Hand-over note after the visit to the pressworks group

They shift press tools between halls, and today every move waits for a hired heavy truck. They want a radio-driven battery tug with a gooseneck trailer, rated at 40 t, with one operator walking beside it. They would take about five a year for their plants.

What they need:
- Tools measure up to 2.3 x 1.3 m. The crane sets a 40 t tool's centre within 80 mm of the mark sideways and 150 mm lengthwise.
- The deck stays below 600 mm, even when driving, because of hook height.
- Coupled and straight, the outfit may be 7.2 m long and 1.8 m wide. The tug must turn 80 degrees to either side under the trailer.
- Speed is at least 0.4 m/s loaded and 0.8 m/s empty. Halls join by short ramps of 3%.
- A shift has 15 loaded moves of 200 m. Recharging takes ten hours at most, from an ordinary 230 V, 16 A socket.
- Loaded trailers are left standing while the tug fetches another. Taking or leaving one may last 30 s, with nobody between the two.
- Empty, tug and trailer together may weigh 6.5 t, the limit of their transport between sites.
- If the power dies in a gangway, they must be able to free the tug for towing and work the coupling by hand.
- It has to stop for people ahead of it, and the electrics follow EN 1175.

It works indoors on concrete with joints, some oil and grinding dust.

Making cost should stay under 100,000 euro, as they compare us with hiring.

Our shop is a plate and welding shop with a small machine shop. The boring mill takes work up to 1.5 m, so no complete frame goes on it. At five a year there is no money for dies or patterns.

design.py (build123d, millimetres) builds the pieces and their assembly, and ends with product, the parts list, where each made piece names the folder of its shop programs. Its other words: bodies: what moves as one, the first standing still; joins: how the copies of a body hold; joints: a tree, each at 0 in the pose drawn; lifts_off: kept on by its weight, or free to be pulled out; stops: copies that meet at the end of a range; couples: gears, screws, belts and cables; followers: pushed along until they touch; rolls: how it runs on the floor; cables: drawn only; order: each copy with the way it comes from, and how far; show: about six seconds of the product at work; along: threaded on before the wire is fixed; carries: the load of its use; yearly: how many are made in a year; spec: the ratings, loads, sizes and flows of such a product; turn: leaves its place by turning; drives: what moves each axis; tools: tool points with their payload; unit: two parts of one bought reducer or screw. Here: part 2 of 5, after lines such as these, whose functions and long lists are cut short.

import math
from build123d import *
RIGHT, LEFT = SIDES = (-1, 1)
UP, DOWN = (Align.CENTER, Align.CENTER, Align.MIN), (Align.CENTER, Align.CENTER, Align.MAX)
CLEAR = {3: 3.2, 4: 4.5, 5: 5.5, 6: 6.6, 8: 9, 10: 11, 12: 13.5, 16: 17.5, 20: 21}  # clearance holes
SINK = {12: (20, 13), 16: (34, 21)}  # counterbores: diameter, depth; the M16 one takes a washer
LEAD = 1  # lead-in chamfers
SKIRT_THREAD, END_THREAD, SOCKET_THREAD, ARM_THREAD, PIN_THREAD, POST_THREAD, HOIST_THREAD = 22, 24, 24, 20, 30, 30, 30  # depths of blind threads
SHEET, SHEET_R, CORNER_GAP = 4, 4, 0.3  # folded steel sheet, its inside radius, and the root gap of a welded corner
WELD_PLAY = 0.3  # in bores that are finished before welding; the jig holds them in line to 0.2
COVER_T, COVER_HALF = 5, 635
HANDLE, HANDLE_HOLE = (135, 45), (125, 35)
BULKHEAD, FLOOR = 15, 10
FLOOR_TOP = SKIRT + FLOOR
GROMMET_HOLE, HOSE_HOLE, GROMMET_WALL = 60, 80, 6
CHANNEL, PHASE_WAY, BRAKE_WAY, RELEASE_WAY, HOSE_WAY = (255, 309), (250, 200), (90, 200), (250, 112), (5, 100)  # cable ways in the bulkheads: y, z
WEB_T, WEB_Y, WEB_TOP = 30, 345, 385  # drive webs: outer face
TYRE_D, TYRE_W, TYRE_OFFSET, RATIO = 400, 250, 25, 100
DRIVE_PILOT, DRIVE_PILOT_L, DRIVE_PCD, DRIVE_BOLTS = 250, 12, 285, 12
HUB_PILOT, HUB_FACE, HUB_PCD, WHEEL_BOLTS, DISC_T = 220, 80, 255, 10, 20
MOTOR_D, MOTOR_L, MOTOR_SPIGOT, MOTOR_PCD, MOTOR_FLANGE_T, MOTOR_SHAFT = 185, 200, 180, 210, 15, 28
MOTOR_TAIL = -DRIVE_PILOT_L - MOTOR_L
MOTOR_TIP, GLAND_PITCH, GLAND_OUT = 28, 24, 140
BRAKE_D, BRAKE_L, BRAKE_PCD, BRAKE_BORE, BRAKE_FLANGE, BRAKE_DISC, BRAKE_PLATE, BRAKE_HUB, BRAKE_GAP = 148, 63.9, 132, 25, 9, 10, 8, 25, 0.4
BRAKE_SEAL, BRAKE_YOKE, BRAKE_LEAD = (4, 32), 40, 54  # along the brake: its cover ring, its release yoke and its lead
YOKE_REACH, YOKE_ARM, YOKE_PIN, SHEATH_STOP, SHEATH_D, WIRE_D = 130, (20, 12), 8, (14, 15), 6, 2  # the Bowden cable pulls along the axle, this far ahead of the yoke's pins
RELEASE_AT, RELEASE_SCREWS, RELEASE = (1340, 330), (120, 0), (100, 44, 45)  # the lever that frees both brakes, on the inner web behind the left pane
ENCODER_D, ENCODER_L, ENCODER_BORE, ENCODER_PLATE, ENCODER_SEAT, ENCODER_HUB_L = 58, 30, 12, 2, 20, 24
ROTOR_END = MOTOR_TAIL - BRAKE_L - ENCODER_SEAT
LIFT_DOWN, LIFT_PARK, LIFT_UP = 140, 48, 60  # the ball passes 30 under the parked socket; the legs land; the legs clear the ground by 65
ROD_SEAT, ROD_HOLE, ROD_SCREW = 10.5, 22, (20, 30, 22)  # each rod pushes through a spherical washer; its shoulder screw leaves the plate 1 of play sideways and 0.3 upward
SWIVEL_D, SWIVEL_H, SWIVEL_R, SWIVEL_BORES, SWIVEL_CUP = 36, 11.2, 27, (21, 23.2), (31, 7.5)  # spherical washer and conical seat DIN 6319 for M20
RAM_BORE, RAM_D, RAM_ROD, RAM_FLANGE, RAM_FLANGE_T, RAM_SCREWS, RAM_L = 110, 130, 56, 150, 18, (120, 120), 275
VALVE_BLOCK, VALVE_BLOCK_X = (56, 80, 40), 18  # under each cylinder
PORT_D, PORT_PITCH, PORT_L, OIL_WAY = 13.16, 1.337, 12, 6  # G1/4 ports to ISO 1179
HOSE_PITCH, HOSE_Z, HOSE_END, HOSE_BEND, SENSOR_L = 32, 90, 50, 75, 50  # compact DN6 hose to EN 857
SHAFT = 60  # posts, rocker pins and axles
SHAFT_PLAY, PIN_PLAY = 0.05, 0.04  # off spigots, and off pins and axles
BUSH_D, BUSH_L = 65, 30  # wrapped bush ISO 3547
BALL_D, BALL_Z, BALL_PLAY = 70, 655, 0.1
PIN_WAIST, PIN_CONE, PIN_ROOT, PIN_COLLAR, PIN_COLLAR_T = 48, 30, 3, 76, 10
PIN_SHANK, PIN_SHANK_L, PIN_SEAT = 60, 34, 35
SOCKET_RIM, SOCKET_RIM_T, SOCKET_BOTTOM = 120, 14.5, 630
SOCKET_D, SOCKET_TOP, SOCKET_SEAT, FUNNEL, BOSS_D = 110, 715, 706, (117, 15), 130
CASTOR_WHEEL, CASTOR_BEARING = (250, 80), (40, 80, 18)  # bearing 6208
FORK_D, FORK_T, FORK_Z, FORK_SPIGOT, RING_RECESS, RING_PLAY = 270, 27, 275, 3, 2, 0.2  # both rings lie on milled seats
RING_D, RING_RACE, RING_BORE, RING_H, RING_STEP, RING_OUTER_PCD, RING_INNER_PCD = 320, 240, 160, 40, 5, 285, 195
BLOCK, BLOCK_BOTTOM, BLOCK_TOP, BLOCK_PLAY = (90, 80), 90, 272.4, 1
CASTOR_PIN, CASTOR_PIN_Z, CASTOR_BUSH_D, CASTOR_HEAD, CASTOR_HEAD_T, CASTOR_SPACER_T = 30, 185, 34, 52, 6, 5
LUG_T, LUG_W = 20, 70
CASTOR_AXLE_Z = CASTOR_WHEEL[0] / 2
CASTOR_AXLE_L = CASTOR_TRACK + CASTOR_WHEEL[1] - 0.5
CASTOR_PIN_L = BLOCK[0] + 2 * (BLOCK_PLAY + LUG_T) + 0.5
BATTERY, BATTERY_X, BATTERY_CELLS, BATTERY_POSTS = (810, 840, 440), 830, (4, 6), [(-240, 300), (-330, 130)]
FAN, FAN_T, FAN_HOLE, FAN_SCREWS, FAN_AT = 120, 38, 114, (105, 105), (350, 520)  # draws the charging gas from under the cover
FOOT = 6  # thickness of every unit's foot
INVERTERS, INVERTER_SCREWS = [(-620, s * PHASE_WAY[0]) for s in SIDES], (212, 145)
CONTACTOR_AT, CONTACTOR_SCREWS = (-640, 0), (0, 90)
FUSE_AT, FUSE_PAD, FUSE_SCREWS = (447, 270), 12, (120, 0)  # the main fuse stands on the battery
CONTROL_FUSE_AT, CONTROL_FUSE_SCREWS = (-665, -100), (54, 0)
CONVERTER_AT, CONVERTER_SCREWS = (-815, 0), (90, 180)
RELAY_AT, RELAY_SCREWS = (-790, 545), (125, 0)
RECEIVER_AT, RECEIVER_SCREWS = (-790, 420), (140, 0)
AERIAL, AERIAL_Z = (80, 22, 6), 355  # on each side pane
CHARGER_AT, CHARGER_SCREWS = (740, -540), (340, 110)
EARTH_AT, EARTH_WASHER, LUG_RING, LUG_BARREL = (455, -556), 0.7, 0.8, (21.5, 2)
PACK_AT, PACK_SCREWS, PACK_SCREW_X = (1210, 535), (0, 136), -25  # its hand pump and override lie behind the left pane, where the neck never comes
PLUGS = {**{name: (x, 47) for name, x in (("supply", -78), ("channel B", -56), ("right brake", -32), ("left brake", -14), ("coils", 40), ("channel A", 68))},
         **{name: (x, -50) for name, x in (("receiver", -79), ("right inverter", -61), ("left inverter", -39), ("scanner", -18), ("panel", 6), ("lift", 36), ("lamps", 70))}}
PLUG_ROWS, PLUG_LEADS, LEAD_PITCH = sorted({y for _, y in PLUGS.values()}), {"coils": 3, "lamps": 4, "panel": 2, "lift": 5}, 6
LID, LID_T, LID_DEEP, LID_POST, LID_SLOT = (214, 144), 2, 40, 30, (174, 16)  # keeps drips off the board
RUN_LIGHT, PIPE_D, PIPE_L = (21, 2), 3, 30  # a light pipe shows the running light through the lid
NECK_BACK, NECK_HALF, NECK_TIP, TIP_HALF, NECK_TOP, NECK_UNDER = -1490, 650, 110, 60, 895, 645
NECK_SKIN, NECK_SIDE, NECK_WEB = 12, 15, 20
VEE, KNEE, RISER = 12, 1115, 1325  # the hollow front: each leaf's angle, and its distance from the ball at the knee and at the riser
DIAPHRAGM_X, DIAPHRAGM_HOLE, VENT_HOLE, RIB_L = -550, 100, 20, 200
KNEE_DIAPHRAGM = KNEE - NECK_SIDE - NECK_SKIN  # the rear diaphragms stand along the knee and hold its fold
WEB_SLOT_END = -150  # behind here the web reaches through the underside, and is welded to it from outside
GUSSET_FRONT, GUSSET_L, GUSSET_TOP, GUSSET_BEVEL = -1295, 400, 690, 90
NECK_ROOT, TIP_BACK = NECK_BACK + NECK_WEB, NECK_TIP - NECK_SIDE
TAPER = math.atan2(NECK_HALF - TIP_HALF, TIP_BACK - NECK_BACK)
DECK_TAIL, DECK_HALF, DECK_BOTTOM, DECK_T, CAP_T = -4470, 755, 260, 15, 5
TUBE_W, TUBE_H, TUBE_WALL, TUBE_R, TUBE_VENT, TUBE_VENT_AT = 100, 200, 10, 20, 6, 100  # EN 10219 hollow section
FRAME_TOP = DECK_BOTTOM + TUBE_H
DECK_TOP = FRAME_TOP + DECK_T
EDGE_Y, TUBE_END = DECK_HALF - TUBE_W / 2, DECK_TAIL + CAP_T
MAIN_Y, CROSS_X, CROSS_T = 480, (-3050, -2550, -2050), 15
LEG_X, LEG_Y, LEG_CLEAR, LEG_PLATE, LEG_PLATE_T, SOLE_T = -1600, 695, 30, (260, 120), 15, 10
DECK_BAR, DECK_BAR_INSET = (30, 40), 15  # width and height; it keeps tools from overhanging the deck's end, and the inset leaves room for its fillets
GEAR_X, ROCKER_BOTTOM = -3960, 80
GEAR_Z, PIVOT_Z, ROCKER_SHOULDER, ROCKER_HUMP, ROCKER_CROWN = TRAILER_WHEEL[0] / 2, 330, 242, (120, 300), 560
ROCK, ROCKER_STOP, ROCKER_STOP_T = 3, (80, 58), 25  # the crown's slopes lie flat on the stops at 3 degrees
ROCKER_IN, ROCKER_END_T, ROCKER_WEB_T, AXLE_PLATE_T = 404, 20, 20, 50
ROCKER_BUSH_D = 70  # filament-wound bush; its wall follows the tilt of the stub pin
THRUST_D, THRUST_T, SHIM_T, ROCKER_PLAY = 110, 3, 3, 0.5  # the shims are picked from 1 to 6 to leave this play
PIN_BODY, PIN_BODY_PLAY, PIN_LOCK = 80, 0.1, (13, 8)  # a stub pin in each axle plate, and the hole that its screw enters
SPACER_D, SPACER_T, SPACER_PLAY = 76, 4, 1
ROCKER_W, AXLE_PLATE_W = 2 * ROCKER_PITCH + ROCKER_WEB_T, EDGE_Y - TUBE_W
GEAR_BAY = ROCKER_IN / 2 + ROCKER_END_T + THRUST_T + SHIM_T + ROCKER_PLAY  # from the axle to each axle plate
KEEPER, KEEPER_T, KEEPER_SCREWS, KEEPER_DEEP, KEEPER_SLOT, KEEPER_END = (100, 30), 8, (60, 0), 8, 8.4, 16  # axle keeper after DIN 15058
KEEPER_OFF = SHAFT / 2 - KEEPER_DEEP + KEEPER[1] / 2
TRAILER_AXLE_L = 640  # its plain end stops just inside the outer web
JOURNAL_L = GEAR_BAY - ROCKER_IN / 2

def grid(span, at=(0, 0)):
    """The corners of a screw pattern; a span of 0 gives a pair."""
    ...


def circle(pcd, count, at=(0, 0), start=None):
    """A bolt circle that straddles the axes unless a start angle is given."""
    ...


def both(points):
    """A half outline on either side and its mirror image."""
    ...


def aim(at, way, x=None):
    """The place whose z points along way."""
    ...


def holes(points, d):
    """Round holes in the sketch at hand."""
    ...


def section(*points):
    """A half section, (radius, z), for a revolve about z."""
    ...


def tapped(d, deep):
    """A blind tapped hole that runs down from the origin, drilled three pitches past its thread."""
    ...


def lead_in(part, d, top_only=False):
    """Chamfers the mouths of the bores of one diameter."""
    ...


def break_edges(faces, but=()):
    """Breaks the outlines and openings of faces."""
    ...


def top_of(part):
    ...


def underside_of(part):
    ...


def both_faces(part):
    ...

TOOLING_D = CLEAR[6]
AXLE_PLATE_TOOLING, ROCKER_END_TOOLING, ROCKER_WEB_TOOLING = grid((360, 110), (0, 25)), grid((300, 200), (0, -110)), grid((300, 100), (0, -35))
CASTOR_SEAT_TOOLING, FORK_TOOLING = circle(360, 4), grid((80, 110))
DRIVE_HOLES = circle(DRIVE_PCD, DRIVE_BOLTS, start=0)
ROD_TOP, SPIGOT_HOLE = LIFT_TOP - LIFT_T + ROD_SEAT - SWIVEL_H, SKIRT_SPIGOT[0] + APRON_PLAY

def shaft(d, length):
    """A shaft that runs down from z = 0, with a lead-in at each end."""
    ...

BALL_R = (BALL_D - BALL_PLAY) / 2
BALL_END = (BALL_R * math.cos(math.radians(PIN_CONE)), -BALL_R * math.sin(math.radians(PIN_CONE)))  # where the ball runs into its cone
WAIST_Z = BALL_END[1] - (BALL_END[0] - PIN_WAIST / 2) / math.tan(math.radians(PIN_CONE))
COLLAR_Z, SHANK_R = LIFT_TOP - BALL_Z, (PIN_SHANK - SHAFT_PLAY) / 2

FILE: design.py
def make_coupling_ball():
    """Drawn about the ball's centre."""
    top, foot = COLLAR_Z + PIN_COLLAR_T, COLLAR_Z - PIN_SHANK_L
    with BuildPart() as pin:
        with BuildSketch(Plane.XZ) as half:
            with BuildLine():
                RadiusArc((0, BALL_R), BALL_END, BALL_R)
                Polyline(BALL_END, (PIN_WAIST / 2, WAIST_Z), (PIN_WAIST / 2, top), (PIN_COLLAR / 2, top), (PIN_COLLAR / 2, COLLAR_Z), (SHANK_R, COLLAR_Z),
                         (SHANK_R, foot + LEAD), (SHANK_R - LEAD, foot), (0, foot), (0, BALL_R))
            make_face()
            fillet(half.vertices().sort_by_distance((PIN_WAIST / 2, top, 0))[0], PIN_ROOT)
        revolve()
        with Locations(aim((0, 0, foot), (0, 0, -1))):
            add(tapped(16, PIN_THREAD), mode=Mode.SUBTRACT)
    return pin.part


def make_ball_socket():
    """Drawn about the ball's centre; its greased funnel guides the ball in, and its top bears on the floor of the boss."""
    top, seat, bottom = (z - BALL_Z for z in (SOCKET_TOP, SOCKET_SEAT, SOCKET_BOTTOM))
    r, rim, cup = (SOCKET_D - WELD_PLAY) / 2, SOCKET_RIM / 2, BALL_D / 2
    with BuildPart() as socket:
        revolve(section((0, 0), (cup, 0), (cup, bottom + FUNNEL[1]), (FUNNEL[0] / 2, bottom), (rim, bottom), (rim, bottom + SOCKET_RIM_T), (r, bottom + SOCKET_RIM_T),
                        (r, top - LEAD), (r - LEAD, top), (0, top)))
        Sphere(cup, arc_size1=0, align=UP, mode=Mode.SUBTRACT)
        Cylinder(SINK[12][0] / 2, seat, align=UP, mode=Mode.SUBTRACT)
        Hole(CLEAR[12] / 2)
    return socket.part


BOSS_L, BOSS_DEEP = NECK_TOP - NECK_SKIN - NECK_UNDER, SOCKET_TOP - NECK_UNDER


def make_socket_boss():
    """The mouth is z = 0; it runs down from there, and is fitted mouth down."""
    r, bore = BOSS_D / 2, SOCKET_D / 2
    with BuildPart() as boss:
        revolve(section((0, -BOSS_DEEP), (bore, -BOSS_DEEP), (bore, -LEAD), (bore + LEAD, 0), (r, 0), (r, -BOSS_L), (0, -BOSS_L)))
        with Locations((0, 0, -BOSS_DEEP)):
            add(tapped(12, SOCKET_THREAD), mode=Mode.SUBTRACT)
    return boss.part


# ---- Nose castor
def make_fork_plate():
    with BuildPart() as plate:
        with BuildSketch():
            Circle(FORK_D / 2)
            holes(circle(RING_INNER_PCD, 6), 10)
        extrude(amount=FORK_T)
        with Locations((0, 0, FORK_T)):
            Cylinder((RING_BORE - RING_PLAY) / 2, FORK_SPIGOT, align=UP)
        chamfer(plate.edges().group_by(Axis.Z)[-1], LEAD)
        with Locations(FORK_TOOLING):
            Hole(TOOLING_D / 2)
    return plate.part


def make_fork_lug():
    """Drawn about its pin."""
    with BuildPart() as lug:
        with BuildSketch():
            Circle(LUG_W / 2)
            Rectangle(LUG_W, FORK_Z - CASTOR_PIN_Z, align=(Align.CENTER, Align.MIN))
            holes([(0, 0)], CASTOR_PIN + WELD_PLAY)
        extrude(amount=LUG_T)
        lead_in(lug, CASTOR_PIN + WELD_PLAY, top_only=True)
    return lug.part


def make_castor_block():
    """Drawn about the wheel axle, which lies along y; the rocking pin lies along x."""
    with BuildPart() as block:
        with Locations((0, 0, BLOCK_BOTTOM - CASTOR_AXLE_Z)):
            Box(*BLOCK, BLOCK_TOP - BLOCK_BOTTOM, align=UP)
        Cylinder(CASTOR_BEARING[0] / 2, BLOCK[1], rotation=(90, 0, 0), mode=Mode.SUBTRACT)
        with Locations((0, 0, CASTOR_PIN_Z - CASTOR_AXLE_Z)):
            Cylinder(CASTOR_BUSH_D / 2, BLOCK[0], rotation=(0, 90, 0), mode=Mode.SUBTRACT)
        lead_in(block, CASTOR_BEARING[0])
        lead_in(block, CASTOR_BUSH_D)
    return block.part


def headed_pin(d, length):
    """The head bears on z = 0; the tip is tapped for an end screw."""
    r, head = (d - PIN_PLAY) / 2, CASTOR_HEAD / 2
    with BuildPart() as pin:
        revolve(section((0, CASTOR_HEAD_T), (head - LEAD, CASTOR_HEAD_T), (head, CASTOR_HEAD_T - LEAD), (head, 0), (r, 0), (r, LEAD - length), (r - LEAD, -length), (0, -length)))
        with Locations(aim((0, 0, -length), (0, 0, -1))):
            add(tapped(12, END_THREAD), mode=Mode.SUBTRACT)
    return pin.part


def make_castor_axle():
    return headed_pin(CASTOR_BEARING[0], CASTOR_AXLE_L)


def make_castor_pin():
    return headed_pin(CASTOR_PIN, CASTOR_PIN_L)


def ring(outside, bore, length):
    with BuildPart() as part:
        with BuildSketch():
            Circle(outside / 2)
            Circle(bore / 2, mode=Mode.SUBTRACT)
        extrude(amount=length)
    return part.part


def make_end_washer():
    return ring(CASTOR_HEAD, CLEAR[12], CASTOR_HEAD_T)


def make_castor_spacer():
    return ring(CASTOR_HEAD, CASTOR_BEARING[0] + 0.3, CASTOR_SPACER_T)


# ---- Neck
VEE_N, VEE_U = (Vector(math.cos(math.radians(VEE)), -math.sin(math.radians(VEE))), Vector(math.sin(math.radians(VEE)), math.cos(math.radians(VEE))))  # square to the left leaf, and along it
SIDE_WAY = Vector(math.cos(TAPER), -math.sin(TAPER))  # along the left side plate
NECK_CEILING, NECK_FLOOR, RISER_FLOOR = NECK_TOP - NECK_SKIN, NECK_UNDER + NECK_SKIN, DECK_BOTTOM + NECK_SIDE
KNEE_WAY = VEE_N * (RISER - KNEE) + Vector(0, 0, NECK_UNDER - FRAME_TOP)
LEAF_START = NECK_WEB / 2 / VEE_U.Y  # along a leaf, from the centre line to the web's face


def outside(x):
    """Half the neck's width at x."""
    return NECK_HALF - (x - NECK_BACK) * math.tan(TAPER)


def inside(x):
    return outside(x) - NECK_SIDE / math.cos(TAPER)


def apex(distance):
    """Where a leaf of the hollow front meets the centre line."""
    return Vector(-distance / VEE_N.X, 0)


def leaf_width(distance):
    return inside(apex(distance).X) / (VEE_U.Y + VEE_U.X * math.tan(TAPER))


def leaf_start(distance):
    """Where it meets the web."""
    return apex(distance) + VEE_U * LEAF_START


def leaf_end(distance):
    """Where it meets the side plate."""
    return apex(distance) + VEE_U * leaf_width(distance)


SIDE_START = Vector(NECK_ROOT, inside(NECK_ROOT))  # the side plate's inner face begins here


def make_neck_top():
    with BuildPart() as plate:
        with BuildSketch():
            Polygon(*both([(NECK_BACK, NECK_HALF), (TIP_BACK, TIP_HALF), (NECK_TIP, TIP_HALF)]), align=None)
        extrude(amount=NECK_SKIN)
        break_edges(top_of(plate))
    return plate.part


def make_neck_bottom():
    with BuildPart() as plate:
        with BuildSketch():
            Polygon(*both([tuple(apex(KNEE))[:2], tuple(leaf_end(KNEE))[:2], (TIP_BACK, inside(TIP_BACK))]), align=None)
            holes([(0, 0)], BOSS_D + 0.4)
            with Locations((WEB_SLOT_END + CORNER_GAP, 0)):
                Rectangle(KNEE, NECK_WEB + 2 * CORNER_GAP, align=(Align.MAX, Align.CENTER), mode=Mode.SUBTRACT)
        extrude(amount=NECK_SKIN)
    return plate.part


def make_neck_side():
    riser, knee = ((leaf_end(d) - SIDE_START).dot(SIDE_WAY) for d in (RISER, KNEE))
    length = (Vector(TIP_BACK, TIP_HALF) - SIDE_START).dot(SIDE_WAY)
    with BuildPart() as plate:
        with BuildSketch():
            Polygon((0, DECK_BOTTOM), (riser, DECK_BOTTOM), (riser, FRAME_TOP), (knee, NECK_UNDER), (length, NECK_UNDER), (length, NECK_CEILING), (0, NECK_CEILING), align=None)
        extrude(amount=NECK_SIDE)
        break_edges(both_faces(plate))
    return plate.part


def make_neck_tip():
    with BuildPart() as plate:
        Box(2 * TIP_HALF, NECK_CEILING - NECK_UNDER, NECK_SIDE, align=(Align.CENTER, Align.MIN, Align.MIN))
        break_edges(top_of(plate))
    return plate.part


def make_neck_web():
    """It stands between the leaves of riser and knee and in the bottom's slot, flush with them."""
    front, knee = leaf_start(RISER).X, leaf_start(KNEE).X
    with BuildPart() as web:
        with BuildSketch():
            Polygon((NECK_ROOT, RISER_FLOOR), (front, RISER_FLOOR), (front, FRAME_TOP), (knee, NECK_UNDER), (WEB_SLOT_END, NECK_UNDER), (WEB_SLOT_END, NECK_FLOOR),
                    (-BOSS_D / 2, NECK_FLOOR), (-BOSS_D / 2, NECK_CEILING), (NECK_ROOT, NECK_CEILING), align=None)
            holes([(DIAPHRAGM_X / 2, (NECK_FLOOR + NECK_CEILING) / 2)], VENT_HOLE)
        extrude(amount=NECK_WEB)
    return web.part


def diaphragm(width):
    """Drawn from its lower corner at the web."""
    with BuildPart() as plate:
        with BuildSketch():
            with Locations((width / 2, (NECK_CEILING - NECK_FLOOR) / 2)):
                Rectangle(width, NECK_CEILING - NECK_FLOOR)
                Circle(DIAPHRAGM_HOLE / 2, mode=Mode.SUBTRACT)
        extrude(amount=NECK_SKIN)
    return plate.part


def make_front_diaphragm():
    return diaphragm(inside(DIAPHRAGM_X) - NECK_WEB / 2)


def make_rear_diaphragm():
    return diaphragm(leaf_width(KNEE_DIAPHRAGM) - LEAF_START)


def make_riser_back():
    """Its wings close the front ends of the edge tubes; it reaches below the tubes, so that their lower flanges get a full fillet."""
    half = [(DECK_HALF, DECK_BOTTOM - LEG_PLATE_T), (DECK_HALF, FRAME_TOP), (outside(NECK_ROOT), FRAME_TOP), (outside(NECK_ROOT), NECK_CEILING)]
    with BuildPart() as plate:
        with BuildSketch():
            Polygon(*half, *[(-y, z) for y, z in reversed(half)], align=None)
        extrude(amount=NECK_WEB)
        break_edges(both_faces(plate))
    return plate.part


def make_riser_rib():
    with BuildPart() as rib:
        with BuildSketch():
            Rectangle(RIB_L, NECK_CEILING - RISER_FLOOR, align=Align.MIN)
        extrude(amount=NECK_WEB)
    return rib.part


def make_riser_floor():
    with BuildPart() as plate:
        with BuildSketch():
            Polygon(*both([tuple(apex(RISER))[:2], tuple(leaf_end(RISER))[:2], tuple(SIDE_START)[:2]]), align=None)
            holes([(NECK_ROOT + 60, s * y) for s in SIDES for y in (MAIN_Y / 2, MAIN_Y + 60)], VENT_HOLE)
        extrude(amount=NECK_SIDE)
    return plate.part


def make_riser_front():
    with BuildPart() as plate:
        Box(leaf_width(RISER) - LEAF_START, FRAME_TOP - RISER_FLOOR, NECK_SIDE, align=Align.MIN)
    return plate.part


def make_knee_plate():
    shift = (apex(KNEE) - apex(RISER)).dot(VEE_U)
    with BuildPart() as plate:
        with BuildSketch():
            Polygon((LEAF_START, 0), (leaf_width(RISER), 0), (shift + leaf_width(KNEE), KNEE_WAY.length), (shift + LEAF_START, KNEE_WAY.length), align=None)
        extrude(amount=NECK_SIDE)
    return plate.part


def make_gusset():
    high = GUSSET_TOP - DECK_TOP
    with BuildPart() as plate:
        with BuildSketch():
            Polygon((0, 0), (0, high), (GUSSET_BEVEL - GUSSET_L, high), (-GUSSET_L, high - GUSSET_BEVEL), (-GUSSET_L, 0), align=None)
        extrude(amount=NECK_SIDE)
        break_edges(both_faces(plate))
    return plate.part


# ---- Deck. Tubes lie along x from 0, upright, and each has a vent in its underside.
EDGE_L, KEEL_L, TAIL_TUBE_L = NECK_BACK - TUBE_END, NECK_BACK - TUBE_END - TUBE_W, 2 * EDGE_Y - TUBE_W
MAIN_L, LEG_L = NECK_BACK - (GEAR_X + GEAR_BAY + AXLE_PLATE_T), DECK_BOTTOM - LEG_PLATE_T - LEG_CLEAR - SOLE_T


def tube(length):
    with BuildPart() as bar:
        with BuildSketch(Plane.YZ):
            RectangleRounded(TUBE_W, TUBE_H, TUBE_R)
            RectangleRounded(TUBE_W - 2 * TUBE_WALL, TUBE_H - 2 * TUBE_WALL, TUBE_R - TUBE_WALL, mode=Mode.SUBTRACT)
        extrude(amount=length)
        with Locations((TUBE_VENT_AT, 0, -TUBE_H / 2)):
            Cylinder(TUBE_VENT / 2, 3 * TUBE_WALL, mode=Mode.SUBTRACT)
    return bar.part


def make_edge_tube():
    return tube(EDGE_L)


def make_keel_tube():
    return tube(KEEL_L)


def make_main_tube():
    return tube(MAIN_L)


def make_tail_tube():
    return tube(TAIL_TUBE_L)


def make_leg():
    return tube(LEG_L)


def tube_lid(t):
    with BuildPart() as lid:
        with BuildSketch():
            RectangleRounded(TUBE_W, TUBE_H, TUBE_R)
        extrude(amount=t)
        break_edges(underside_of(lid))
    return lid.part


def make_tube_cap():
    return tube_lid(CAP_T)


def make_leg_sole():
    return tube_lid(SOLE_T)


def make_leg_plate():
    with BuildPart() as plate:
        with BuildSketch():
            RectangleRounded(*LEG_PLATE, 8)
        extrude(amount=LEG_PLATE_T)
        break_edges(both_faces(plate))
    return plate.part


def make_deck_plate():
    with BuildPart() as plate:
        with BuildSketch():
            Polygon(*both([(TUBE_END + TUBE_R, DECK_HALF - TUBE_R), (NECK_BACK, DECK_HALF - TUBE_R)]), align=None)
        extrude(amount=DECK_T)
        break_edges(top_of(plate))
    return plate.part


def make_deck_bar():
    with BuildPart() as bar:
        Box(DECK_BAR[0], 2 * (DECK_HALF - TUBE_R - DECK_BAR_INSET), DECK_BAR[1], align=UP)
        break_edges(top_of(bar))
    return bar.part


def cross_plate(width):
    with BuildPart() as plate:
        Box(width, TUBE_H - TUBE_R, CROSS_T, align=(Align.CENTER, Align.MAX, Align.MIN))
        break_edges(both_faces(plate))
    return plate.part


def make_cross_member():
    return cross_plate(MAIN_Y - TUBE_W)


def make_outrigger():
    return cross_plate(EDGE_Y - MAIN_Y - TUBE_W)


# ---- Running gear
STOP_Z = FRAME_TOP - ROCKER_STOP[1]
KEEPER_HOLES, KEEPER_Z = grid(KEEPER_SCREWS, (0, -KEEPER_OFF)), KEEPER_T / 2 - KEEPER_END  # under the axle; the middle of its slot


def make_axle_plate():
    """Drawn about the rocker's pin; it spans from the keel to an edge tube, and the pin's screw goes up through its lower edge."""
    with BuildPart() as plate:
        with BuildSketch():
            with Locations((0, FRAME_TOP - PIVOT_Z)):
                Rectangle(AXLE_PLATE_W, TUBE_H, align=(Align.CENTER, Align.MAX))
            holes([(0, 0)], PIN_BODY)
            holes(AXLE_PLATE_TOOLING, TOOLING_D)
        extrude(amount=AXLE_PLATE_T)
        break_edges(both_faces(plate))
        lead_in(plate, PIN_BODY)
        with Locations(aim((0, 0, AXLE_PLATE_T / 2), (0, -1, 0))):
            Cylinder(6, PIVOT_Z - DECK_BOTTOM, align=UP, mode=Mode.SUBTRACT)
    return plate.part


def make_rocker_stop():
    with BuildPart() as block:
        Box(*ROCKER_STOP, ROCKER_STOP_T, align=UP)
    return block.part


def make_rocker_end():
    """Drawn about the rocker's pin; its shoulders pass under the tubes."""
    peak, shoulder = (STOP_Z - PIVOT_Z) / math.cos(math.radians(ROCK)), ROCKER_SHOULDER - PIVOT_Z
    half = [(ROCKER_W / 2, ROCKER_BOTTOM - PIVOT_Z), (ROCKER_W / 2, shoulder), (ROCKER_CROWN / 2, shoulder), (ROCKER_CROWN / 2, peak - ROCKER_CROWN / 2 * math.tan(math.radians(ROCK)))]
    with BuildPart() as plate:
        with BuildSketch():
            Polygon(*half, (0, peak), *[(-y, z) for y, z in reversed(half)], align=None)
            holes([(0, 0)], ROCKER_BUSH_D)
            holes(ROCKER_END_TOOLING, TOOLING_D)
        extrude(amount=ROCKER_END_T)
        break_edges(both_faces(plate))
        lead_in(plate, ROCKER_BUSH_D)
    return plate.part


def rocker_web(hump, screws):
    """Drawn about the axle."""
    half = [(x, z - GEAR_Z) for x, z in ((ROCKER_IN / 2, ROCKER_BOTTOM), (ROCKER_IN / 2, ROCKER_SHOULDER), *hump)]
    with BuildPart() as plate:
        with BuildSketch():
            Polygon(*half, *[(-x, z) for x, z in reversed(half)], align=None)
            holes([(0, 0)], SHAFT + WELD_PLAY)
            holes(ROCKER_WEB_TOOLING, TOOLING_D)
            if screws:
                holes(screws, 10)
        extrude(amount=ROCKER_WEB_T)
        break_edges(both_faces(plate))
        lead_in(plate, SHAFT + WELD_PLAY)
    return plate.part


def make_rocker_web():
    return rocker_web([], KEEPER_HOLES)


def make_middle_web():
    """It takes over half of the axle's load, and rises above it."""
    return rocker_web([(ROCKER_HUMP[0] / 2, ROCKER_HUMP[1])], [])


def make_trailer_axle():
    """The keeper's slot is on its +y side, near the end at z = 0."""
    with BuildPart() as bar:
        add(shaft(SHAFT - PIN_PLAY, TRAILER_AXLE_L))
        with Locations((0, SHAFT / 2, KEEPER_Z)):
            Box(SHAFT, 2 * KEEPER_DEEP, KEEPER_SLOT, mode=Mode.SUBTRACT)
    return bar.part


def make_rocker_pin():
    """Its shoulder is z = 0; the body is tapped for a puller, and has the screw's hole on its -y side."""
    body, r = (PIN_BODY - PIN_BODY_PLAY) / 2, (SHAFT - WELD_PLAY) / 2
    with BuildPart() as pin:
        revolve(section((0, AXLE_PLATE_T), (body - LEAD, AXLE_PLATE_T), (body, AXLE_PLATE_T - LEAD), (body, LEAD), (body - LEAD, 0), (r, 0), (r, LEAD - JOURNAL_L), (r - LEAD, -JOURNAL_L), (0, -JOURNAL_L)))
        with Locations((0, 0, AXLE_PLATE_T)):
            add(tapped(12, END_THREAD), mode=Mode.SUBTRACT)
        with Locations(aim((0, -body, AXLE_PLATE_T / 2), (0, 1, 0))):
            Cylinder(PIN_LOCK[0] / 2, PIN_LOCK[1], align=UP, mode=Mode.SUBTRACT)
    return pin.part


def make_keeper():
    with BuildPart() as plate:
        with BuildSketch():
            RectangleRounded(*KEEPER, 5)
            holes(grid(KEEPER_SCREWS), CLEAR[10])
        extrude(amount=KEEPER_T)
    return plate.part


def make_thrust_washer():
    return ring(THRUST_D, SHAFT + 0.3, THRUST_T)


def make_rocker_shim():
    return ring(THRUST_D, SHAFT + 0.3, SHIM_T)


def make_wheel_spacer():
    return ring(SPACER_D, SHAFT + 0.3, SPACER_T)


# ---- Bought: fasteners, bushes and fittings
CAP_HEADS = {4: (7, 3), 5: (8.5, 4), 6: (10, 5), 8: (13, 6), 10: (16, 8), 12: (18, 10), 16: (24, 14)}  # ISO 4762: head, key
BUTTON_HEADS = {3: (5.7, 1.65, 2), 5: (9.5, 2.75, 3), 6: (10.5, 3.3, 4), 8: (14, 4.4, 5)}  # ISO 7380: head, height, key


def screw(d, length, head, top, key):
    with BuildPart() as part:
        revolve(section((0, -length), (d / 2 - 0.5, -length), (d / 2, 0.5 - length), *head, (0, top)))
        with BuildSketch(Plane.XY.offset(top)):
            RegularPolygon(key / 2, 6, major_radius=False)
        extrude(amount=-0.45 * key, mode=Mode.SUBTRACT)
    return part.part


def make_cap_screw(d, length):
    head, key = CAP_HEADS[d]
    return screw(d, length, [(d / 2, 0), (head / 2, 0), (head / 2, 0.9 * d), (head / 2 - 0.1 * d, d)], d, key)


def make_bridge_screw():
    """DIN 7984 M12 x 20; its low head lets the neck pass over it."""
    return screw(12, 20, [(6, 0), (9, 0), (9, 6), (8, 7)], 7, 8)


def make_rod_screw():
    """ISO 7379, 20 x 30 with M16; its shoulder ends on z = 0."""
    d, shoulder, tip = ROD_SCREW
    return screw(16, tip, [(8, 0), (d / 2, 0), (d / 2, shoulder), (15, shoulder), (15, shoulder + 13), (14, shoulder + 14)], shoulder + 14, 10)


SWIVEL_CONE = math.radians(30)  # the seat's cone is 120 degrees

def make_conical_seat():
    bore, (mouth, high) = SWIVEL_BORES[1] / 2, SWIVEL_CUP
    return turned((bore, 0), (SWIVEL_D / 2, 0), (SWIVEL_D / 2, high), (mouth / 2, high), (bore, high - (mouth / 2 - bore) * math.tan(SWIVEL_CONE)))


def make_spherical_washer():
    """Drawn as it lies in its seat."""
    centre = SWIVEL_CUP[1] - SWIVEL_CUP[0] / 2 * math.tan(SWIVEL_CONE) + SWIVEL_R / math.cos(SWIVEL_CONE)
    with BuildPart() as washer:
        add(ring(SWIVEL_D, SWIVEL_BORES[0], SWIVEL_H))
        with Locations((0, 0, centre)):
            Sphere(SWIVEL_R, mode=Mode.INTERSECT)
    return washer.part


def make_button_screw(d, length):
    head, high, key = BUTTON_HEADS[d]
    return screw(d, length, [(d / 2, 0), (head / 2, 0), (head / 2, 0.15 * high), (0.42 * head, 0.6 * high), (0.25 * head, high)], high, key)


def make_sunk_screw(d, length):
    return screw(d, length, [(d / 2, -0.62 * d), (1.12 * d, 0)], 0, 2 * d / 3)


def hexagon(flats, high, bore):
    with BuildPart() as nut:
        with BuildSketch():
            RegularPolygon(flats / 2, 6, major_radius=False)
            Circle(bore / 2, mode=Mode.SUBTRACT)
        extrude(amount=high)
    return nut.part


def make_lock_nut():
    with BuildPart() as nut:
        add(hexagon(8, 4.7, 5))
        add(ring(7.5, 5, 6.2))
    return nut.part


def make_standoff(high):
    with BuildPart() as post:
        add(hexagon(5.5, high, 3))
        Cylinder(1.5, high - 6, align=UP)
        Cylinder(1.5, 6, align=DOWN)
    return post.part


def make_eye_bolt():
    """The hub of a swivel hoist ring."""
    with BuildPart() as hub:
        revolve(section((0, -30), (10, -30), (10, 0), (24, 0), (24, 4), (18, 4), (18, 18), (23, 18), (23, 23), (0, 23)))
        with BuildSketch(Plane.XY.offset(23)):
            RegularPolygon(15, 6, major_radius=False)
        extrude(amount=10)
    return hub.part


def make_eye_ring():
    """Hangs on the hub, toward -x."""
    with BuildPart() as bail:
        with BuildSketch(Plane.XY.offset(4.5)):
            with Locations((-20, 0)):
                SlotOverall(102, 62)
                SlotOverall(76, 36, mode=Mode.SUBTRACT)
        extrude(amount=13)
        fillet(bail.edges().filter_by(Axis.Z, reverse=True), 5)
    return bail.part


def make_bush(bore, d, length=BUSH_L):
    with BuildPart() as bush:
        add(ring(d, bore, length))
        chamfer(bush.edges().filter_by(GeomType.CIRCLE), 0.4)
    return bush.part


def make_grommet(hole=GROMMET_HOLE):
    groove, bore, lip = hole / 2, hole / 2 - GROMMET_WALL, hole / 2 + 4
    with BuildPart() as grommet:
        revolve(section((bore, -3), (lip, -3), (lip, 0), (groove, 0), (groove, BULKHEAD), (lip, BULKHEAD), (lip, BULKHEAD + 3), (bore, BULKHEAD + 3)))
    return grommet.part


def make_cable_entry(row):
    """A split rubber strip in a slot of the board's lid, pierced over each plug; it grips the leads."""
    with BuildPart() as strip:
        for z, lip in ((-LID_T, 4), (0, 0), (LID_T, 4)):
            with BuildSketch(Plane.XY.offset(z)):
                SlotOverall(*[v + lip for v in LID_SLOT])
                for name, (x, y) in PLUGS.items():
                    if y == row:
                        with Locations((x, 0)):
                            RectangleRounded(1 + LEAD_PITCH * PLUG_LEADS.get(name, 1), 7, 3, mode=Mode.SUBTRACT)
            extrude(amount=LID_T)
    return strip.part


def make_light_pipe():
    """Its head lies on z = 0, on a bead of silicone that holds and seals it."""
    r = PIPE_D / 2
    return turned((0, 1), (r, 1), (r + 0.5, 0.5), (r + 0.5, 0), (r, 0), (r, 0.3 - PIPE_L), (r - 0.3, -PIPE_L), (0, -PIPE_L))


def make_handle():
    """A recessed pull that snaps into the cover; its rim lies on z = 0."""
    long, wide = (v - 0.4 for v in HANDLE_HOLE)
    with BuildPart() as handle:
        with BuildSketch():
            RectangleRounded(*HANDLE, 6)
        extrude(amount=2.5)
        Box(long, wide, 22, align=DOWN)
        with BuildSketch(Plane.YZ):
            Polygon((-wide / 2 - 0.8, -COVER_T), (-wide / 2, -COVER_T - 5), (wide / 2, -COVER_T - 5), (wide / 2 + 0.8, -COVER_T), align=None)
        extrude(amount=15, both=True)
        with Locations((0, 0, -20)):
            Box(long - 4, wide - 4, 25, align=UP, mode=Mode.SUBTRACT)
    return handle.part


def make_lashing_ring():
    """A weld-on saddle on z = 0, with its ring folded up toward +y."""
    with BuildPart() as lashing:
        with BuildSketch(Plane((0, 0, 12), x_dir=(1, 0, 0), z_dir=(0, -0.35, 0.94))):
            with Locations((0, 22)):
                RectangleRounded(76, 54, 24)
                RectangleRounded(56, 34, 14, mode=Mode.SUBTRACT)
        extrude(amount=5, both=True)
        fillet(lashing.edges(), 4)
        with BuildSketch(Plane.YZ) as saddle:
            Rectangle(26, 22, align=(Align.CENTER, Align.MIN))
            fillet(saddle.vertices().group_by(Axis.Y)[-1], 10)
        extrude(amount=15, both=True)
    return lashing.part


def turned(*points):
    with BuildPart() as part:
        revolve(section(*points))
    return part.part


# ---- Bought: wheels and bearings
def make_tread(d, wide, thick):
    r, half = d / 2, wide / 2
    return turned((r - thick, -half), (r - 5, -half), (r, 4 - half), (r, half - 4), (r - 5, half), (r - thick, half))


def make_wheel_centre(wheel, bearing):
    (d, wide), (_, seat, deep) = wheel, bearing
    rim, hub, half = d / 2 - 25, seat / 2 + 15, wide / 2
    upper = [(seat / 2 - 6, half - deep), (seat / 2, half - deep), (seat / 2, half), (hub, half), (hub + 4, 15), (rim - 16, 15), (rim - 12, half), (rim, half)]
    return turned(*upper, *[(r, -z) for r, z in reversed(upper)])


def race(bearing, gap):
    """The line between the two rings of a ball bearing; the balls are drawn with the inner one."""
    bore, d, wide = bearing
    r, ball = (bore + d) / 4 + (d - bore) / 16 + gap, (d - bore) / 10
    return [(r, -wide / 2), (r, -ball), (r + ball, 0), (r, ball), (r, wide / 2)]


def make_outer_ring(bearing):
    return turned(*race(bearing, 0.04), (bearing[1] / 2, bearing[2] / 2), (bearing[1] / 2, -bearing[2] / 2))


def make_inner_ring(bearing):
    return turned(*race(bearing, 0), (bearing[0] / 2, bearing[2] / 2), (bearing[0] / 2, -bearing[2] / 2))


def make_wheel_sleeve(wheel, bearing):
    bore, half = bearing[0] / 2, wheel[1] / 2 - bearing[2]
    return turned((bore + 0.2, -half), (bore + 6, -half), (bore + 6, half), (bore + 0.2, half))


def make_slewing_outer_ring():
    r, mid = RING_RACE / 2 + 0.05, (RING_H + RING_STEP) / 2
    with BuildPart() as part:
        revolve(section((r, RING_STEP), (RING_D / 2, RING_STEP), (RING_D / 2, RING_STEP + RING_H), (r, RING_STEP + RING_H), (r, mid + 9), (r + 9, mid), (r, mid - 9)))
        with Locations(circle(RING_OUTER_PCD, 8)):
            Hole(6)
    return part.part


def make_slewing_inner_ring():
    r, mid = RING_RACE / 2, (RING_H + RING_STEP) / 2
    with BuildPart() as part:
        revolve(section((RING_BORE / 2, 0), (r, 0), (r, mid - 9), (r + 9, mid), (r, mid + 9), (r, RING_H), (RING_BORE / 2, RING_H)))
        with Locations(circle(RING_INNER_PCD, 6)):
            Hole(CLEAR[10] / 2)
    return part.part


# ---- Bought: traction. z points outward along the axle, from the drive web's outer face.
TAPER_AT, TAPER_W = (50, 135), 38  # backs of the two 32024 bearings, 120 x 180
MOTOR_BEARING, MOTOR_BEARINGS = (30, 62, 16), (-DRIVE_PILOT_L - 12, MOTOR_TAIL + 12)  # 6206


def make_drive_spindle():
    pilot, back = DRIVE_PILOT / 2 - 0.04, -DRIVE_PILOT_L
    with BuildPart() as spindle:
        revolve(section((MOTOR_SPIGOT / 2, back), (pilot - LEAD, back), (pilot, back + LEAD), (pilot, 0), (160, 0), (160, 20), (75, 20), (75, TAPER_AT[0]), (60, TAPER_AT[0]),
                        (60, TAPER_AT[1]), (25.1, TAPER_AT[1]), (25.1, back + 5), (MOTOR_SPIGOT / 2, back + 5)))
        with Locations(DRIVE_HOLES):
            Hole(8)
        with Locations(circle(MOTOR_PCD, 4)):
            Hole(6)
    return spindle.part


def make_drive_hub():
    pilot, rear, front = HUB_PILOT / 2 - 0.04, TAPER_AT[0] + TAPER_W, TAPER_AT[1] - TAPER_W
    with BuildPart() as hub:
        revolve(section((90, 26), (105, 26), (105, HUB_FACE - 20), (145, HUB_FACE - 20), (145, HUB_FACE), (pilot, HUB_FACE), (pilot, 105), (106, 110), (106, 244), (100, 250), (0, 250),
                        (0, 238), (90, 238), (90, front), (84, front), (84, rear), (90, rear)))
        with Locations(circle(HUB_PCD, WHEEL_BOLTS)):
            Hole(8)
    return hub.part


def make_taper_cone():
    return turned((60, 0), (82, 0), (85, 9), (78, TAPER_W - 1), (60, TAPER_W - 1))


def make_taper_cup():
    return turned((85.05, 9), (90, 9), (90, TAPER_W), (77.8, TAPER_W))


def make_hub_seal():
    return turned((75.02, 28), (90, 28), (90, 43), (87, 43), (87, 31), (79, 31), (77, 41), (75.02, 41))


def make_planet_stages():
    """Three planet stages on a carrier that is splined to the spindle; the hub is their ring gear."""
    with BuildPart() as gears:
        with Locations((0, 0, TAPER_AT[1])):
            Cylinder(74, 12, align=UP)
        for z, wide in ((TAPER_AT[1] + 14, 34), (TAPER_AT[1] + 54, 22), (TAPER_AT[1] + 82, 16)):
            with Locations([(x, y, z) for x, y in circle(105, 3)]):
                Cylinder(37.3, wide, align=UP)
        with Locations([(x, y, TAPER_AT[1]) for x, y in circle(105, 3)]):
            Cylinder(14, 100, align=UP)
        Hole(15.1)
    return gears.part


def keyed(d, low, high, gap=0):
    """A shaft end with its 8 x 7 key toward +x, or with a gap the bore that takes it."""
    with BuildPart() as end:
        with BuildSketch(Plane.XY.offset(low)):
            Circle(d / 2 + gap)
            Rectangle(d / 2 + 3 + 10 * gap, 8 + 2 * gap, align=(Align.MIN, Align.CENTER))
        extrude(amount=high - low)
    return end.part


def make_sun_shaft():
    with BuildPart() as sun:
        revolve(section((0, -5), (25, -5), (25, 45), (15, 50), (15, 237.5), (0, 237.5)))
        add(keyed(MOTOR_SHAFT, -5, MOTOR_TIP, 0.01), mode=Mode.SUBTRACT)
    return sun.part


def make_drive_wheel_centre():
    rim, a, b = TYRE_D / 2 - 35, TYRE_OFFSET, TYRE_OFFSET + TYRE_W
    with BuildPart() as centre:
        revolve(section((rim, a), (rim, b), (rim - 14, b), (rim - 14, HUB_FACE + DISC_T), (HUB_PILOT / 2, HUB_FACE + DISC_T), (HUB_PILOT / 2, HUB_FACE), (rim - 14, HUB_FACE), (rim - 14, a)))
        with Locations(circle(HUB_PCD, WHEEL_BOLTS)):
            Hole(CLEAR[16] / 2)
    return centre.part


def make_motor_housing():
    face, r, spigot, seat = -DRIVE_PILOT_L, MOTOR_D / 2, MOTOR_SPIGOT / 2 - 0.02, MOTOR_BEARING[1] / 2
    front, rear, half = *MOTOR_BEARINGS, MOTOR_BEARING[2] / 2
    with BuildPart() as housing:
        revolve(section((16, face + 4), (spigot, face + 4), (spigot, face), (120, face), (120, face - MOTOR_FLANGE_T), (r, face - MOTOR_FLANGE_T), (r, MOTOR_TAIL), (22, MOTOR_TAIL),
                        (22, rear - half), (seat, rear - half), (seat, rear + half), (85, rear + half), (85, front - half), (seat, front - half), (seat, front + half), (16, front + half)))
        with Locations((-r - 12, 0, PHASE_WAY[0] - WEB_Y)):  # terminal box and its three glands
            Box(40, 84, 70)
        with Locations([aim((-GLAND_OUT, k * GLAND_PITCH, PHASE_WAY[0] - WEB_Y), (1, 0, 0)) for k in (-1, 0, 1)]):
            Cylinder(10, 20, align=UP)
        with Locations((0, 0, rear + half)):
            Cylinder(85, front - rear - 2 * half, align=UP, mode=Mode.SUBTRACT)
        with Locations(circle(MOTOR_PCD, 4)):
            Hole(CLEAR[12] / 2)
        with Locations([(x, y, MOTOR_TAIL) for x, y in circle(BRAKE_PCD, 3, start=0)]):
            Cylinder(3, 16, align=UP, mode=Mode.SUBTRACT)
    return housing.part


def make_motor_stator():
    a, b = MOTOR_BEARINGS[0] - 40, MOTOR_BEARINGS[1] + 40
    return turned((50.4, a), (55, a), (58, a + 26), (75, a + 26), (78, a), (85, a), (85, b), (78, b), (75, b - 26), (58, b - 26), (55, b), (50.4, b))


def make_motor_rotor():
    a, b = MOTOR_BEARINGS[0] - MOTOR_BEARING[2] / 2, MOTOR_BEARINGS[1] + MOTOR_BEARING[2] / 2
    with BuildPart() as rotor:
        revolve(section((0, -8), (15, -8), (15, a), (18, a), (18, a - 32), (50, a - 32), (50, b + 32), (18, b + 32), (18, b), (15, b), (15, MOTOR_TAIL), (ENCODER_BORE / 2, MOTOR_TAIL),
                        (ENCODER_BORE / 2, ROTOR_END), (2.5, ROTOR_END), (2.5, ROTOR_END + 12), (0, ROTOR_END + 12)))
        add(keyed(MOTOR_SHAFT, -8, MOTOR_TIP))
        add(keyed(BRAKE_BORE, MOTOR_TAIL - BRAKE_FLANGE - BRAKE_HUB, MOTOR_TAIL))
    return rotor.part


def make_brake_body():
    """The coil body on three sleeves over its steel friction flange; the mounting face is z = 0. An ear of the flange stops the Bowden cable's sheath."""
    low = BRAKE_FLANGE + BRAKE_DISC + BRAKE_GAP + BRAKE_PLATE
    with BuildPart() as body:
        revolve(section((21.5, low), (BRAKE_D / 2, low), (BRAKE_D / 2, BRAKE_L - 1.5), (BRAKE_D / 2 - 1.5, BRAKE_L), (21.5, BRAKE_L)))
        with BuildSketch():
            SlotCenterPoint((YOKE_REACH / 2, 0), (YOKE_REACH, 0), 2 * YOKE_ARM[0])
            holes([(0, 0)], 43)
        extrude(amount=BRAKE_SEAL[0])
        add(ring(BRAKE_D, 43, BRAKE_FLANGE))
        with Locations((YOKE_REACH, 0)):
            Cylinder(SHEATH_STOP[0] / 2, SHEATH_STOP[1], align=DOWN)
            Cylinder(SHEATH_D / 2 + 0.25, SHEATH_STOP[1], align=DOWN, mode=Mode.SUBTRACT)
            Hole(WIRE_D / 2 + 0.5)
        with Locations([aim((0, s * (BRAKE_D / 2 - 1), BRAKE_YOKE), (0, s, 0)) for s in SIDES]):  # the yoke's pins
            Cylinder(YOKE_PIN / 2, 9, align=UP)
        with Locations(circle(BRAKE_PCD, 3, start=0)):
            Cylinder(5.5, low, align=UP)
            Hole(3.2)
    return body.part


def make_brake_armature():
    with BuildPart() as plate:
        with BuildSketch(Plane.XY.offset(BRAKE_FLANGE + BRAKE_DISC + BRAKE_GAP)):
            Circle(BRAKE_D / 2 - 0.5)
            holes([(0, 0)], 43)
            holes(circle(BRAKE_PCD, 3, start=0), 11.4)
        extrude(amount=BRAKE_PLATE)
    return plate.part


def make_brake_disc():
    with BuildPart() as disc:
        with Locations((0, 0, BRAKE_FLANGE + BRAKE_GAP / 2)):
            Cylinder(BRAKE_PCD / 2 - 6.5, BRAKE_DISC, align=UP)
            Cylinder(21, BRAKE_HUB - BRAKE_GAP / 2, align=UP)
        add(keyed(BRAKE_BORE, BRAKE_FLANGE, BRAKE_FLANGE + BRAKE_HUB, 0.01), mode=Mode.SUBTRACT)
    return disc.part


def make_brake_seal():
    """The rubber ring over disc and armature."""
    r, (low, high) = BRAKE_D / 2, BRAKE_SEAL
    return turned((r, low), (r + 2, low), (r + 2, high), (r, high))


def make_brake_yoke():
    """The hand release. It swings on the body's two pins and lifts the armature when the wire draws its arm toward the motor."""
    wide, thick = YOKE_ARM
    with BuildPart() as yoke:
        with BuildSketch(Plane.XY.offset(BRAKE_YOKE)):
            Circle(BRAKE_D / 2 + 6)
            with Locations((-YOKE_PIN, 0)):
                Rectangle(BRAKE_D, 2 * BRAKE_D, align=(Align.MAX, Align.CENTER), mode=Mode.SUBTRACT)
            SlotCenterPoint((YOKE_REACH / 2, 0), (YOKE_REACH, 0), wide)
            holes([(0, 0)], BRAKE_D + 2)
            holes([(YOKE_REACH, 0)], WIRE_D + 1)
        extrude(amount=thick / 2, both=True)
        with Locations(aim((0, 0, BRAKE_YOKE), (0, 1, 0))):
            Cylinder(YOKE_PIN / 2, 2 * BRAKE_D, mode=Mode.SUBTRACT)
    return yoke.part


def make_release_body():
    """Both cables and the switch's lead leave toward -x."""
    with BuildPart() as body:
        add(foot(RELEASE_SCREWS, 140, 50))
        Box(*RELEASE, align=UP)
        chamfer(body.edges().group_by(Axis.Z)[-1], 4)
    return body.part


def make_release_handle():
    with BuildPart() as handle:
        with Locations((-30, 0, RELEASE[2])):
            Box(24, 12, 22, align=UP)
        with Locations(aim((-30, 0, RELEASE[2] + 15), (1, 0, 0))):
            Cylinder(9, 75, align=UP)
    return handle.part


def make_encoder_body():
    """Its spring plate lies on z = 0, under the brake's screws."""
    with BuildPart() as body:
        Cylinder(BRAKE_D / 2 - 2, ENCODER_PLATE, align=UP)
        Cylinder(ENCODER_D / 2, ENCODER_L, align=UP)
        with Locations(aim((-ENCODER_D / 2 + 2, 0, ENCODER_L / 2), (-1, 0, 0))):  # M12 plug
            Cylinder(7, 14, align=UP)
        Hole(10.05)
        with Locations(circle(BRAKE_PCD, 3, start=0)):
            Hole(3.2)
    return body.part


def make_encoder_hub():
    bore, hole = ENCODER_BORE / 2, CLEAR[5] / 2
    return turned((bore, 0), (10, 0), (10, ENCODER_HUB_L), (hole, ENCODER_HUB_L), (hole, ENCODER_SEAT), (bore, ENCODER_SEAT))


# ---- Bought: hydraulics
PORT_Z, HOSE_LANES = -RAM_L - VALVE_BLOCK[2] / 2, [s * HOSE_PITCH / 2 for s in SIDES]
RAM_PORTS = [aim((VALVE_BLOCK_X + s * VALVE_BLOCK[0] / 2, y, PORT_Z), (s, 0, 0)) for s in SIDES for y in HOSE_LANES]  # the rear pair, then the front pair
GAUGE_PORT = aim((VALVE_BLOCK_X, -VALVE_BLOCK[1] / 2, PORT_Z), (0, -1, 0))


def make_cylinder_barrel():
    """The flange's underside is z = 0. Both lines run through the valve block: the right one lifts, and the left one is drilled through the wall to the rod side.
    The gauge port lies between the load-holding valve and the piston."""
    gland, rod, base = RAM_FLANGE_T + 6, RAM_ROD / 2 + 0.04, 20
    with BuildPart() as barrel:
        with BuildSketch():
            RectangleRounded(RAM_FLANGE, RAM_FLANGE, 15)
            holes([(0, 0)], 2 * rod)
        extrude(amount=RAM_FLANGE_T)
        with Locations([(x, y, RAM_FLANGE_T) for x, y in grid(RAM_SCREWS)]):
            CounterBoreHole(CLEAR[12] / 2, SINK[12][0] / 2, SINK[12][1])
        revolve(section((rod, gland), (40, gland), (40, 0), (RAM_D / 2, 0), (RAM_D / 2, -RAM_L), (0, -RAM_L), (0, base - RAM_L), (RAM_BORE / 2, base - RAM_L), (RAM_BORE / 2, -15), (rod, -15)))
        with Locations((VALVE_BLOCK_X, 0, PORT_Z)):
            Box(*VALVE_BLOCK)
        with Locations(*RAM_PORTS, GAUGE_PORT):
            Cylinder(PORT_D / 2, PORT_L, align=DOWN, mode=Mode.SUBTRACT)
            Cylinder(4, VALVE_BLOCK[0] / 2, align=DOWN, mode=Mode.SUBTRACT)
        with Locations((VALVE_BLOCK_X, HOSE_LANES[0], PORT_Z)):
            Cylinder(3.5, VALVE_BLOCK[2] / 2 + base, align=UP, mode=Mode.SUBTRACT)
    return barrel.part


def port_fitting(flats, d, length):
    """A G1/4 stud with its hexagon on z = 0, and a round body."""
    with BuildPart() as fitting:
        Cylinder(PORT_D / 2, PORT_L - 1, align=DOWN)
        with BuildSketch():
            RegularPolygon(flats / 2, 6, major_radius=False)
        extrude(amount=8)
        Cylinder(d / 2, length, align=UP)
    return fitting.part


def make_hose_end():
    with BuildPart() as end:
        add(port_fitting(19, 16, HOSE_END))
        with BuildSketch(Plane.XY.offset(12)):  # swivel nut
            RegularPolygon(9.5, 6, major_radius=False)
        extrude(amount=14)
    return end.part


def make_port_plug():
    return port_fitting(19, 16, 8)


def make_load_sensor():
    return port_fitting(22, 20, SENSOR_L)


def make_cylinder_rod():
    top, low, high = ROD_TOP - WEB_TOP, 20 - RAM_L + LIFT_DOWN, -15 - LIFT_UP
    with BuildPart() as rod:
        revolve(section((0, top), (RAM_ROD / 2 - LEAD, top), (RAM_ROD / 2, top - LEAD), (RAM_ROD / 2, high), (RAM_BORE / 2 - 0.04, high), (RAM_BORE / 2 - 0.04, low), (0, low)))
        with Locations((0, 0, top)):
            add(tapped(16, POST_THREAD), mode=Mode.SUBTRACT)
    return rod.part


PACK_AXIS, MANIFOLD = 135, (100, 110, 205)
PACK_PORTS = [aim((-MANIFOLD[0] / 2, y, HOSE_Z - FLOOR_TOP), (-1, 0, 0)) for y in HOSE_LANES]
STARTER, PACK_STUD, PACK_VALVE = (-130, 0, PACK_AXIS + 110), (-210, 0, PACK_AXIS + 85), (-25, -25, MANIFOLD[2] + 55)  # their tops


def make_power_pack():
    """What is worked by hand looks toward +y."""
    end, top = MANIFOLD[0] / 2, MANIFOLD[2]
    with BuildPart() as pack:
        with BuildSketch():
            RectangleRounded(90, PACK_SCREWS[1] + 24, 8)
            holes(grid(PACK_SCREWS, (PACK_SCREW_X, 0)), CLEAR[10])
        extrude(amount=10)
        Box(*MANIFOLD, align=UP)
        with Locations(aim((-end, 0, PACK_AXIS), (-1, 0, 0))):  # motor
            Cylinder(75, 200, align=UP)
        with Locations(aim((end, 0, PACK_AXIS), (1, 0, 0))):  # tank
            Cylinder(80, 250, align=UP)
        with Locations((150, 0, PACK_AXIS)):  # filler
            Cylinder(18, 105, align=UP)
        with Locations(STARTER):  # starter contactor
            Box(60, 50, 110, align=DOWN)
        with Locations(PACK_STUD):  # negative stud
            Cylinder(6, 85, align=DOWN)
        with Locations(PACK_VALVE):  # direction valve, and its override
            Cylinder(19, 55, align=DOWN)
            with Locations(aim((0, 0, -20), (0, 1, 0))):
                Cylinder(7, 70, align=UP)
        with Locations((25, -30, top)):  # relief valve
            Cylinder(12, 35, align=UP)
        with Locations((25, 20, top)):  # hand pump, and the socket of its lever
            Cylinder(16, 50, align=UP)
            with Locations(aim((0, 0, 35), (0, 1, 0))):
                Cylinder(11, 55, align=UP)
        with Locations(aim((end + 10, 45, PACK_AXIS + 72), (1, 0, 0))):  # the lever, clipped to the tank
            Cylinder(8, 230, align=UP)
        with Locations(PACK_PORTS):
            Cylinder(PORT_D / 2, PORT_L, align=DOWN, mode=Mode.SUBTRACT)
    return pack.part


# ---- Bought: battery and switchgear. Each unit stands on z = 0.
BATTERY_FUSE = (FUSE_AT[0] - BATTERY_X, FUSE_AT[1])
BATTERY_FUSE_FEET, FUSE_PAD_TOP = grid(FUSE_SCREWS[::-1], BATTERY_FUSE), BATTERY[2] + FUSE_PAD


def make_battery():
    (long, wide, high), (nx, ny) = BATTERY, BATTERY_CELLS
    dx, dy = (long - 12) / nx, (wide - 12) / ny
    with BuildPart() as battery:
        Box(long, wide, high, align=UP)
        with Locations((0, 0, high)):
            Box(long - 10, wide - 10, 30, align=DOWN, mode=Mode.SUBTRACT)
        with Locations((0, 0, high - 30)):
            with GridLocations(dx, dy, nx, ny):  # cell lids and their vent plugs
                Box(dx - 3, dy - 3, 22, align=UP)
                Cylinder(16, 40, align=UP)
            with Locations((-55, 0), (55, 0)):
                with GridLocations(dx, 2 * dy, nx, ny // 2):  # links
                    Box(22, dy + 24, 36, align=UP)
        with Locations([(x, y, high - 30) for x, y in BATTERY_POSTS]):
            Box(40, 34, 58, align=UP)
        with Locations((*BATTERY_FUSE, FUSE_PAD_TOP)):  # insulating pad of the main fuse
            Box(40, 140, 30 + FUSE_PAD, align=DOWN)
        with Locations([(x, y, FUSE_PAD_TOP) for x, y in BATTERY_FUSE_FEET]):
            Cylinder(3, 14, align=DOWN, mode=Mode.SUBTRACT)
        with BuildSketch(*[aim((0, s * wide / 2, high + 25), (0, -s, 0), (1, 0, 0)) for s in SIDES]):  # lifting ears
            Rectangle(80, 50)
            holes([(0, 0)], 25)
        extrude(amount=5)
    return battery.part


def foot(span, long, wide):
    """The base of a unit, with its M6 holes."""
    with BuildPart() as base:
        with BuildSketch():
            RectangleRounded(long, wide, 5)
            holes(grid(span), CLEAR[6])
        extrude(amount=FOOT)
    return base.part


INVERTER_H, PHASE_POSTS, SUPPLY_POSTS, INVERTER_PLUG = 90, [(75, k * 40) for k in (-1, 0, 1)], [(10, -35), (-10, 35)], (-70, 0)


def make_inverter():
    with BuildPart() as unit:
        add(foot(INVERTER_SCREWS, 232, 165))
        Box(190, 160, INVERTER_H - 18, align=UP)
        chamfer(unit.edges().group_by(Axis.Z)[-1], 6)
        with Locations(PHASE_POSTS + SUPPLY_POSTS):
            Cylinder(10, INVERTER_H, align=UP)
        with Locations(INVERTER_PLUG):
            Box(28, 64, INVERTER_H, align=UP)
    return unit.part


CONTACTOR_H, FUSE_H, CONVERTER_H, RELAY_H, RECEIVER_H, STUDS = 125, 55, 70, 115, 55, [(30, 0), (-30, 0)]


def make_contactor():
    with BuildPart() as unit:
        add(foot(CONTACTOR_SCREWS, 60, 110))
        Cylinder(33, 65, align=UP)
        with Locations((0, 0, 65)):
            Box(95, 60, 40, align=UP)
            with Locations(STUDS):
                Cylinder(8, CONTACTOR_H - 65, align=UP)
    return unit.part


def make_fuse_holder():
    with BuildPart() as unit:
        add(foot(FUSE_SCREWS, 140, 40))
        Box(95, 36, 28, align=UP)
        Box(34, 26, 42, align=UP)
        with Locations(STUDS):
            Cylinder(8, FUSE_H, align=UP)
    return unit.part


CONTROL_FUSE_H = 36


def make_control_fuse():
    with BuildPart() as unit:
        add(foot(CONTROL_FUSE_SCREWS, 70, 24))
        Box(36, 20, CONTROL_FUSE_H, align=UP)
    return unit.part


def make_earth_lug():
    """The wire leaves along +x."""
    with BuildPart() as lug:
        with BuildSketch():
            Circle(6)
            Rectangle(12, 3.4, align=(Align.MIN, Align.CENTER))
            holes([(0, 0)], 6.4)
        extrude(amount=LUG_RING)
        with Locations(aim((LUG_BARREL[0], 0, LUG_BARREL[1]), (-1, 0, 0))):
            Cylinder(2.45, 10.5, align=UP)
    return lug.part


def make_converter():
    with BuildPart() as unit:
        add(foot(CONVERTER_SCREWS, 120, 200))
        Box(120, 160, CONVERTER_H - 14, align=UP)
        with GridLocations(14, 0, 9, 1):  # fins
            Box(4, 110, CONVERTER_H, align=UP)
        with Locations((0, -68), (0, 68)):  # plugs
            Box(36, 18, CONVERTER_H, align=UP)
    return unit.part


def make_safety_relay():
    with BuildPart() as unit:
        add(foot(RELAY_SCREWS, 145, 67.5))
        Box(100, 67.5, RELAY_H - 12, align=UP)
        with Locations((-38, 0), (38, 0)):  # plug-in terminals
            Box(16, 65, RELAY_H, align=UP)
    return unit.part


def make_radio_receiver():
    with BuildPart() as unit:
        add(foot(RECEIVER_SCREWS, 160, 90))
        Box(118, 88, RECEIVER_H - 10, align=UP)
        with Locations((35, -20), (35, 20)):  # plugs
            Cylinder(9, RECEIVER_H, align=UP)
        with Locations((-40, -20), (-40, 20)):  # aerial sockets
            Cylinder(5, RECEIVER_H, align=UP)
    return unit.part


def make_aerial():
    with BuildPart() as unit:
        with BuildSketch():
            RectangleRounded(*AERIAL[:2], 4)
        extrude(amount=AERIAL[2])
    return unit.part


def make_fan_frame():
    """It blows toward -z, through its finger guard."""
    with BuildPart() as frame:
        with BuildSketch():
            RectangleRounded(FAN, FAN, 6)
            holes([(0, 0)], FAN_HOLE)
            holes(grid(FAN_SCREWS), CLEAR[4])
        extrude(amount=FAN_T)
        with BuildSketch():
            for r in (49, 39, 29):
                Circle(r)
                Circle(r - 2, mode=Mode.SUBTRACT)
            Circle(20)
            Rectangle(FAN - 2, 3)
            Rectangle(3, FAN - 2)
        extrude(amount=3)
        Cylinder(5, FAN_T - 8, align=UP)
    return frame.part


def make_fan_rotor():
    with BuildPart() as rotor:
        with Locations((0, 0, FAN_T / 2 + 1)):
            Cylinder(24, FAN_T - 8)
            with PolarLocations(38, 7):
                Box(32, 30, 1.5, rotation=(45, 0, 0))
        Cylinder(5, FAN_T - 8, align=UP, mode=Mode.SUBTRACT)
    return rotor.part


CHARGER_L = 316


def make_charger():
    with BuildPart() as unit:
        add(foot(CHARGER_SCREWS, 360, 150))
        Box(CHARGER_L, 150, 110, align=UP)
        with GridLocations(0, 18, 1, 9):  # fins
            Box(CHARGER_L, 5, 135, align=UP)
    return unit.part
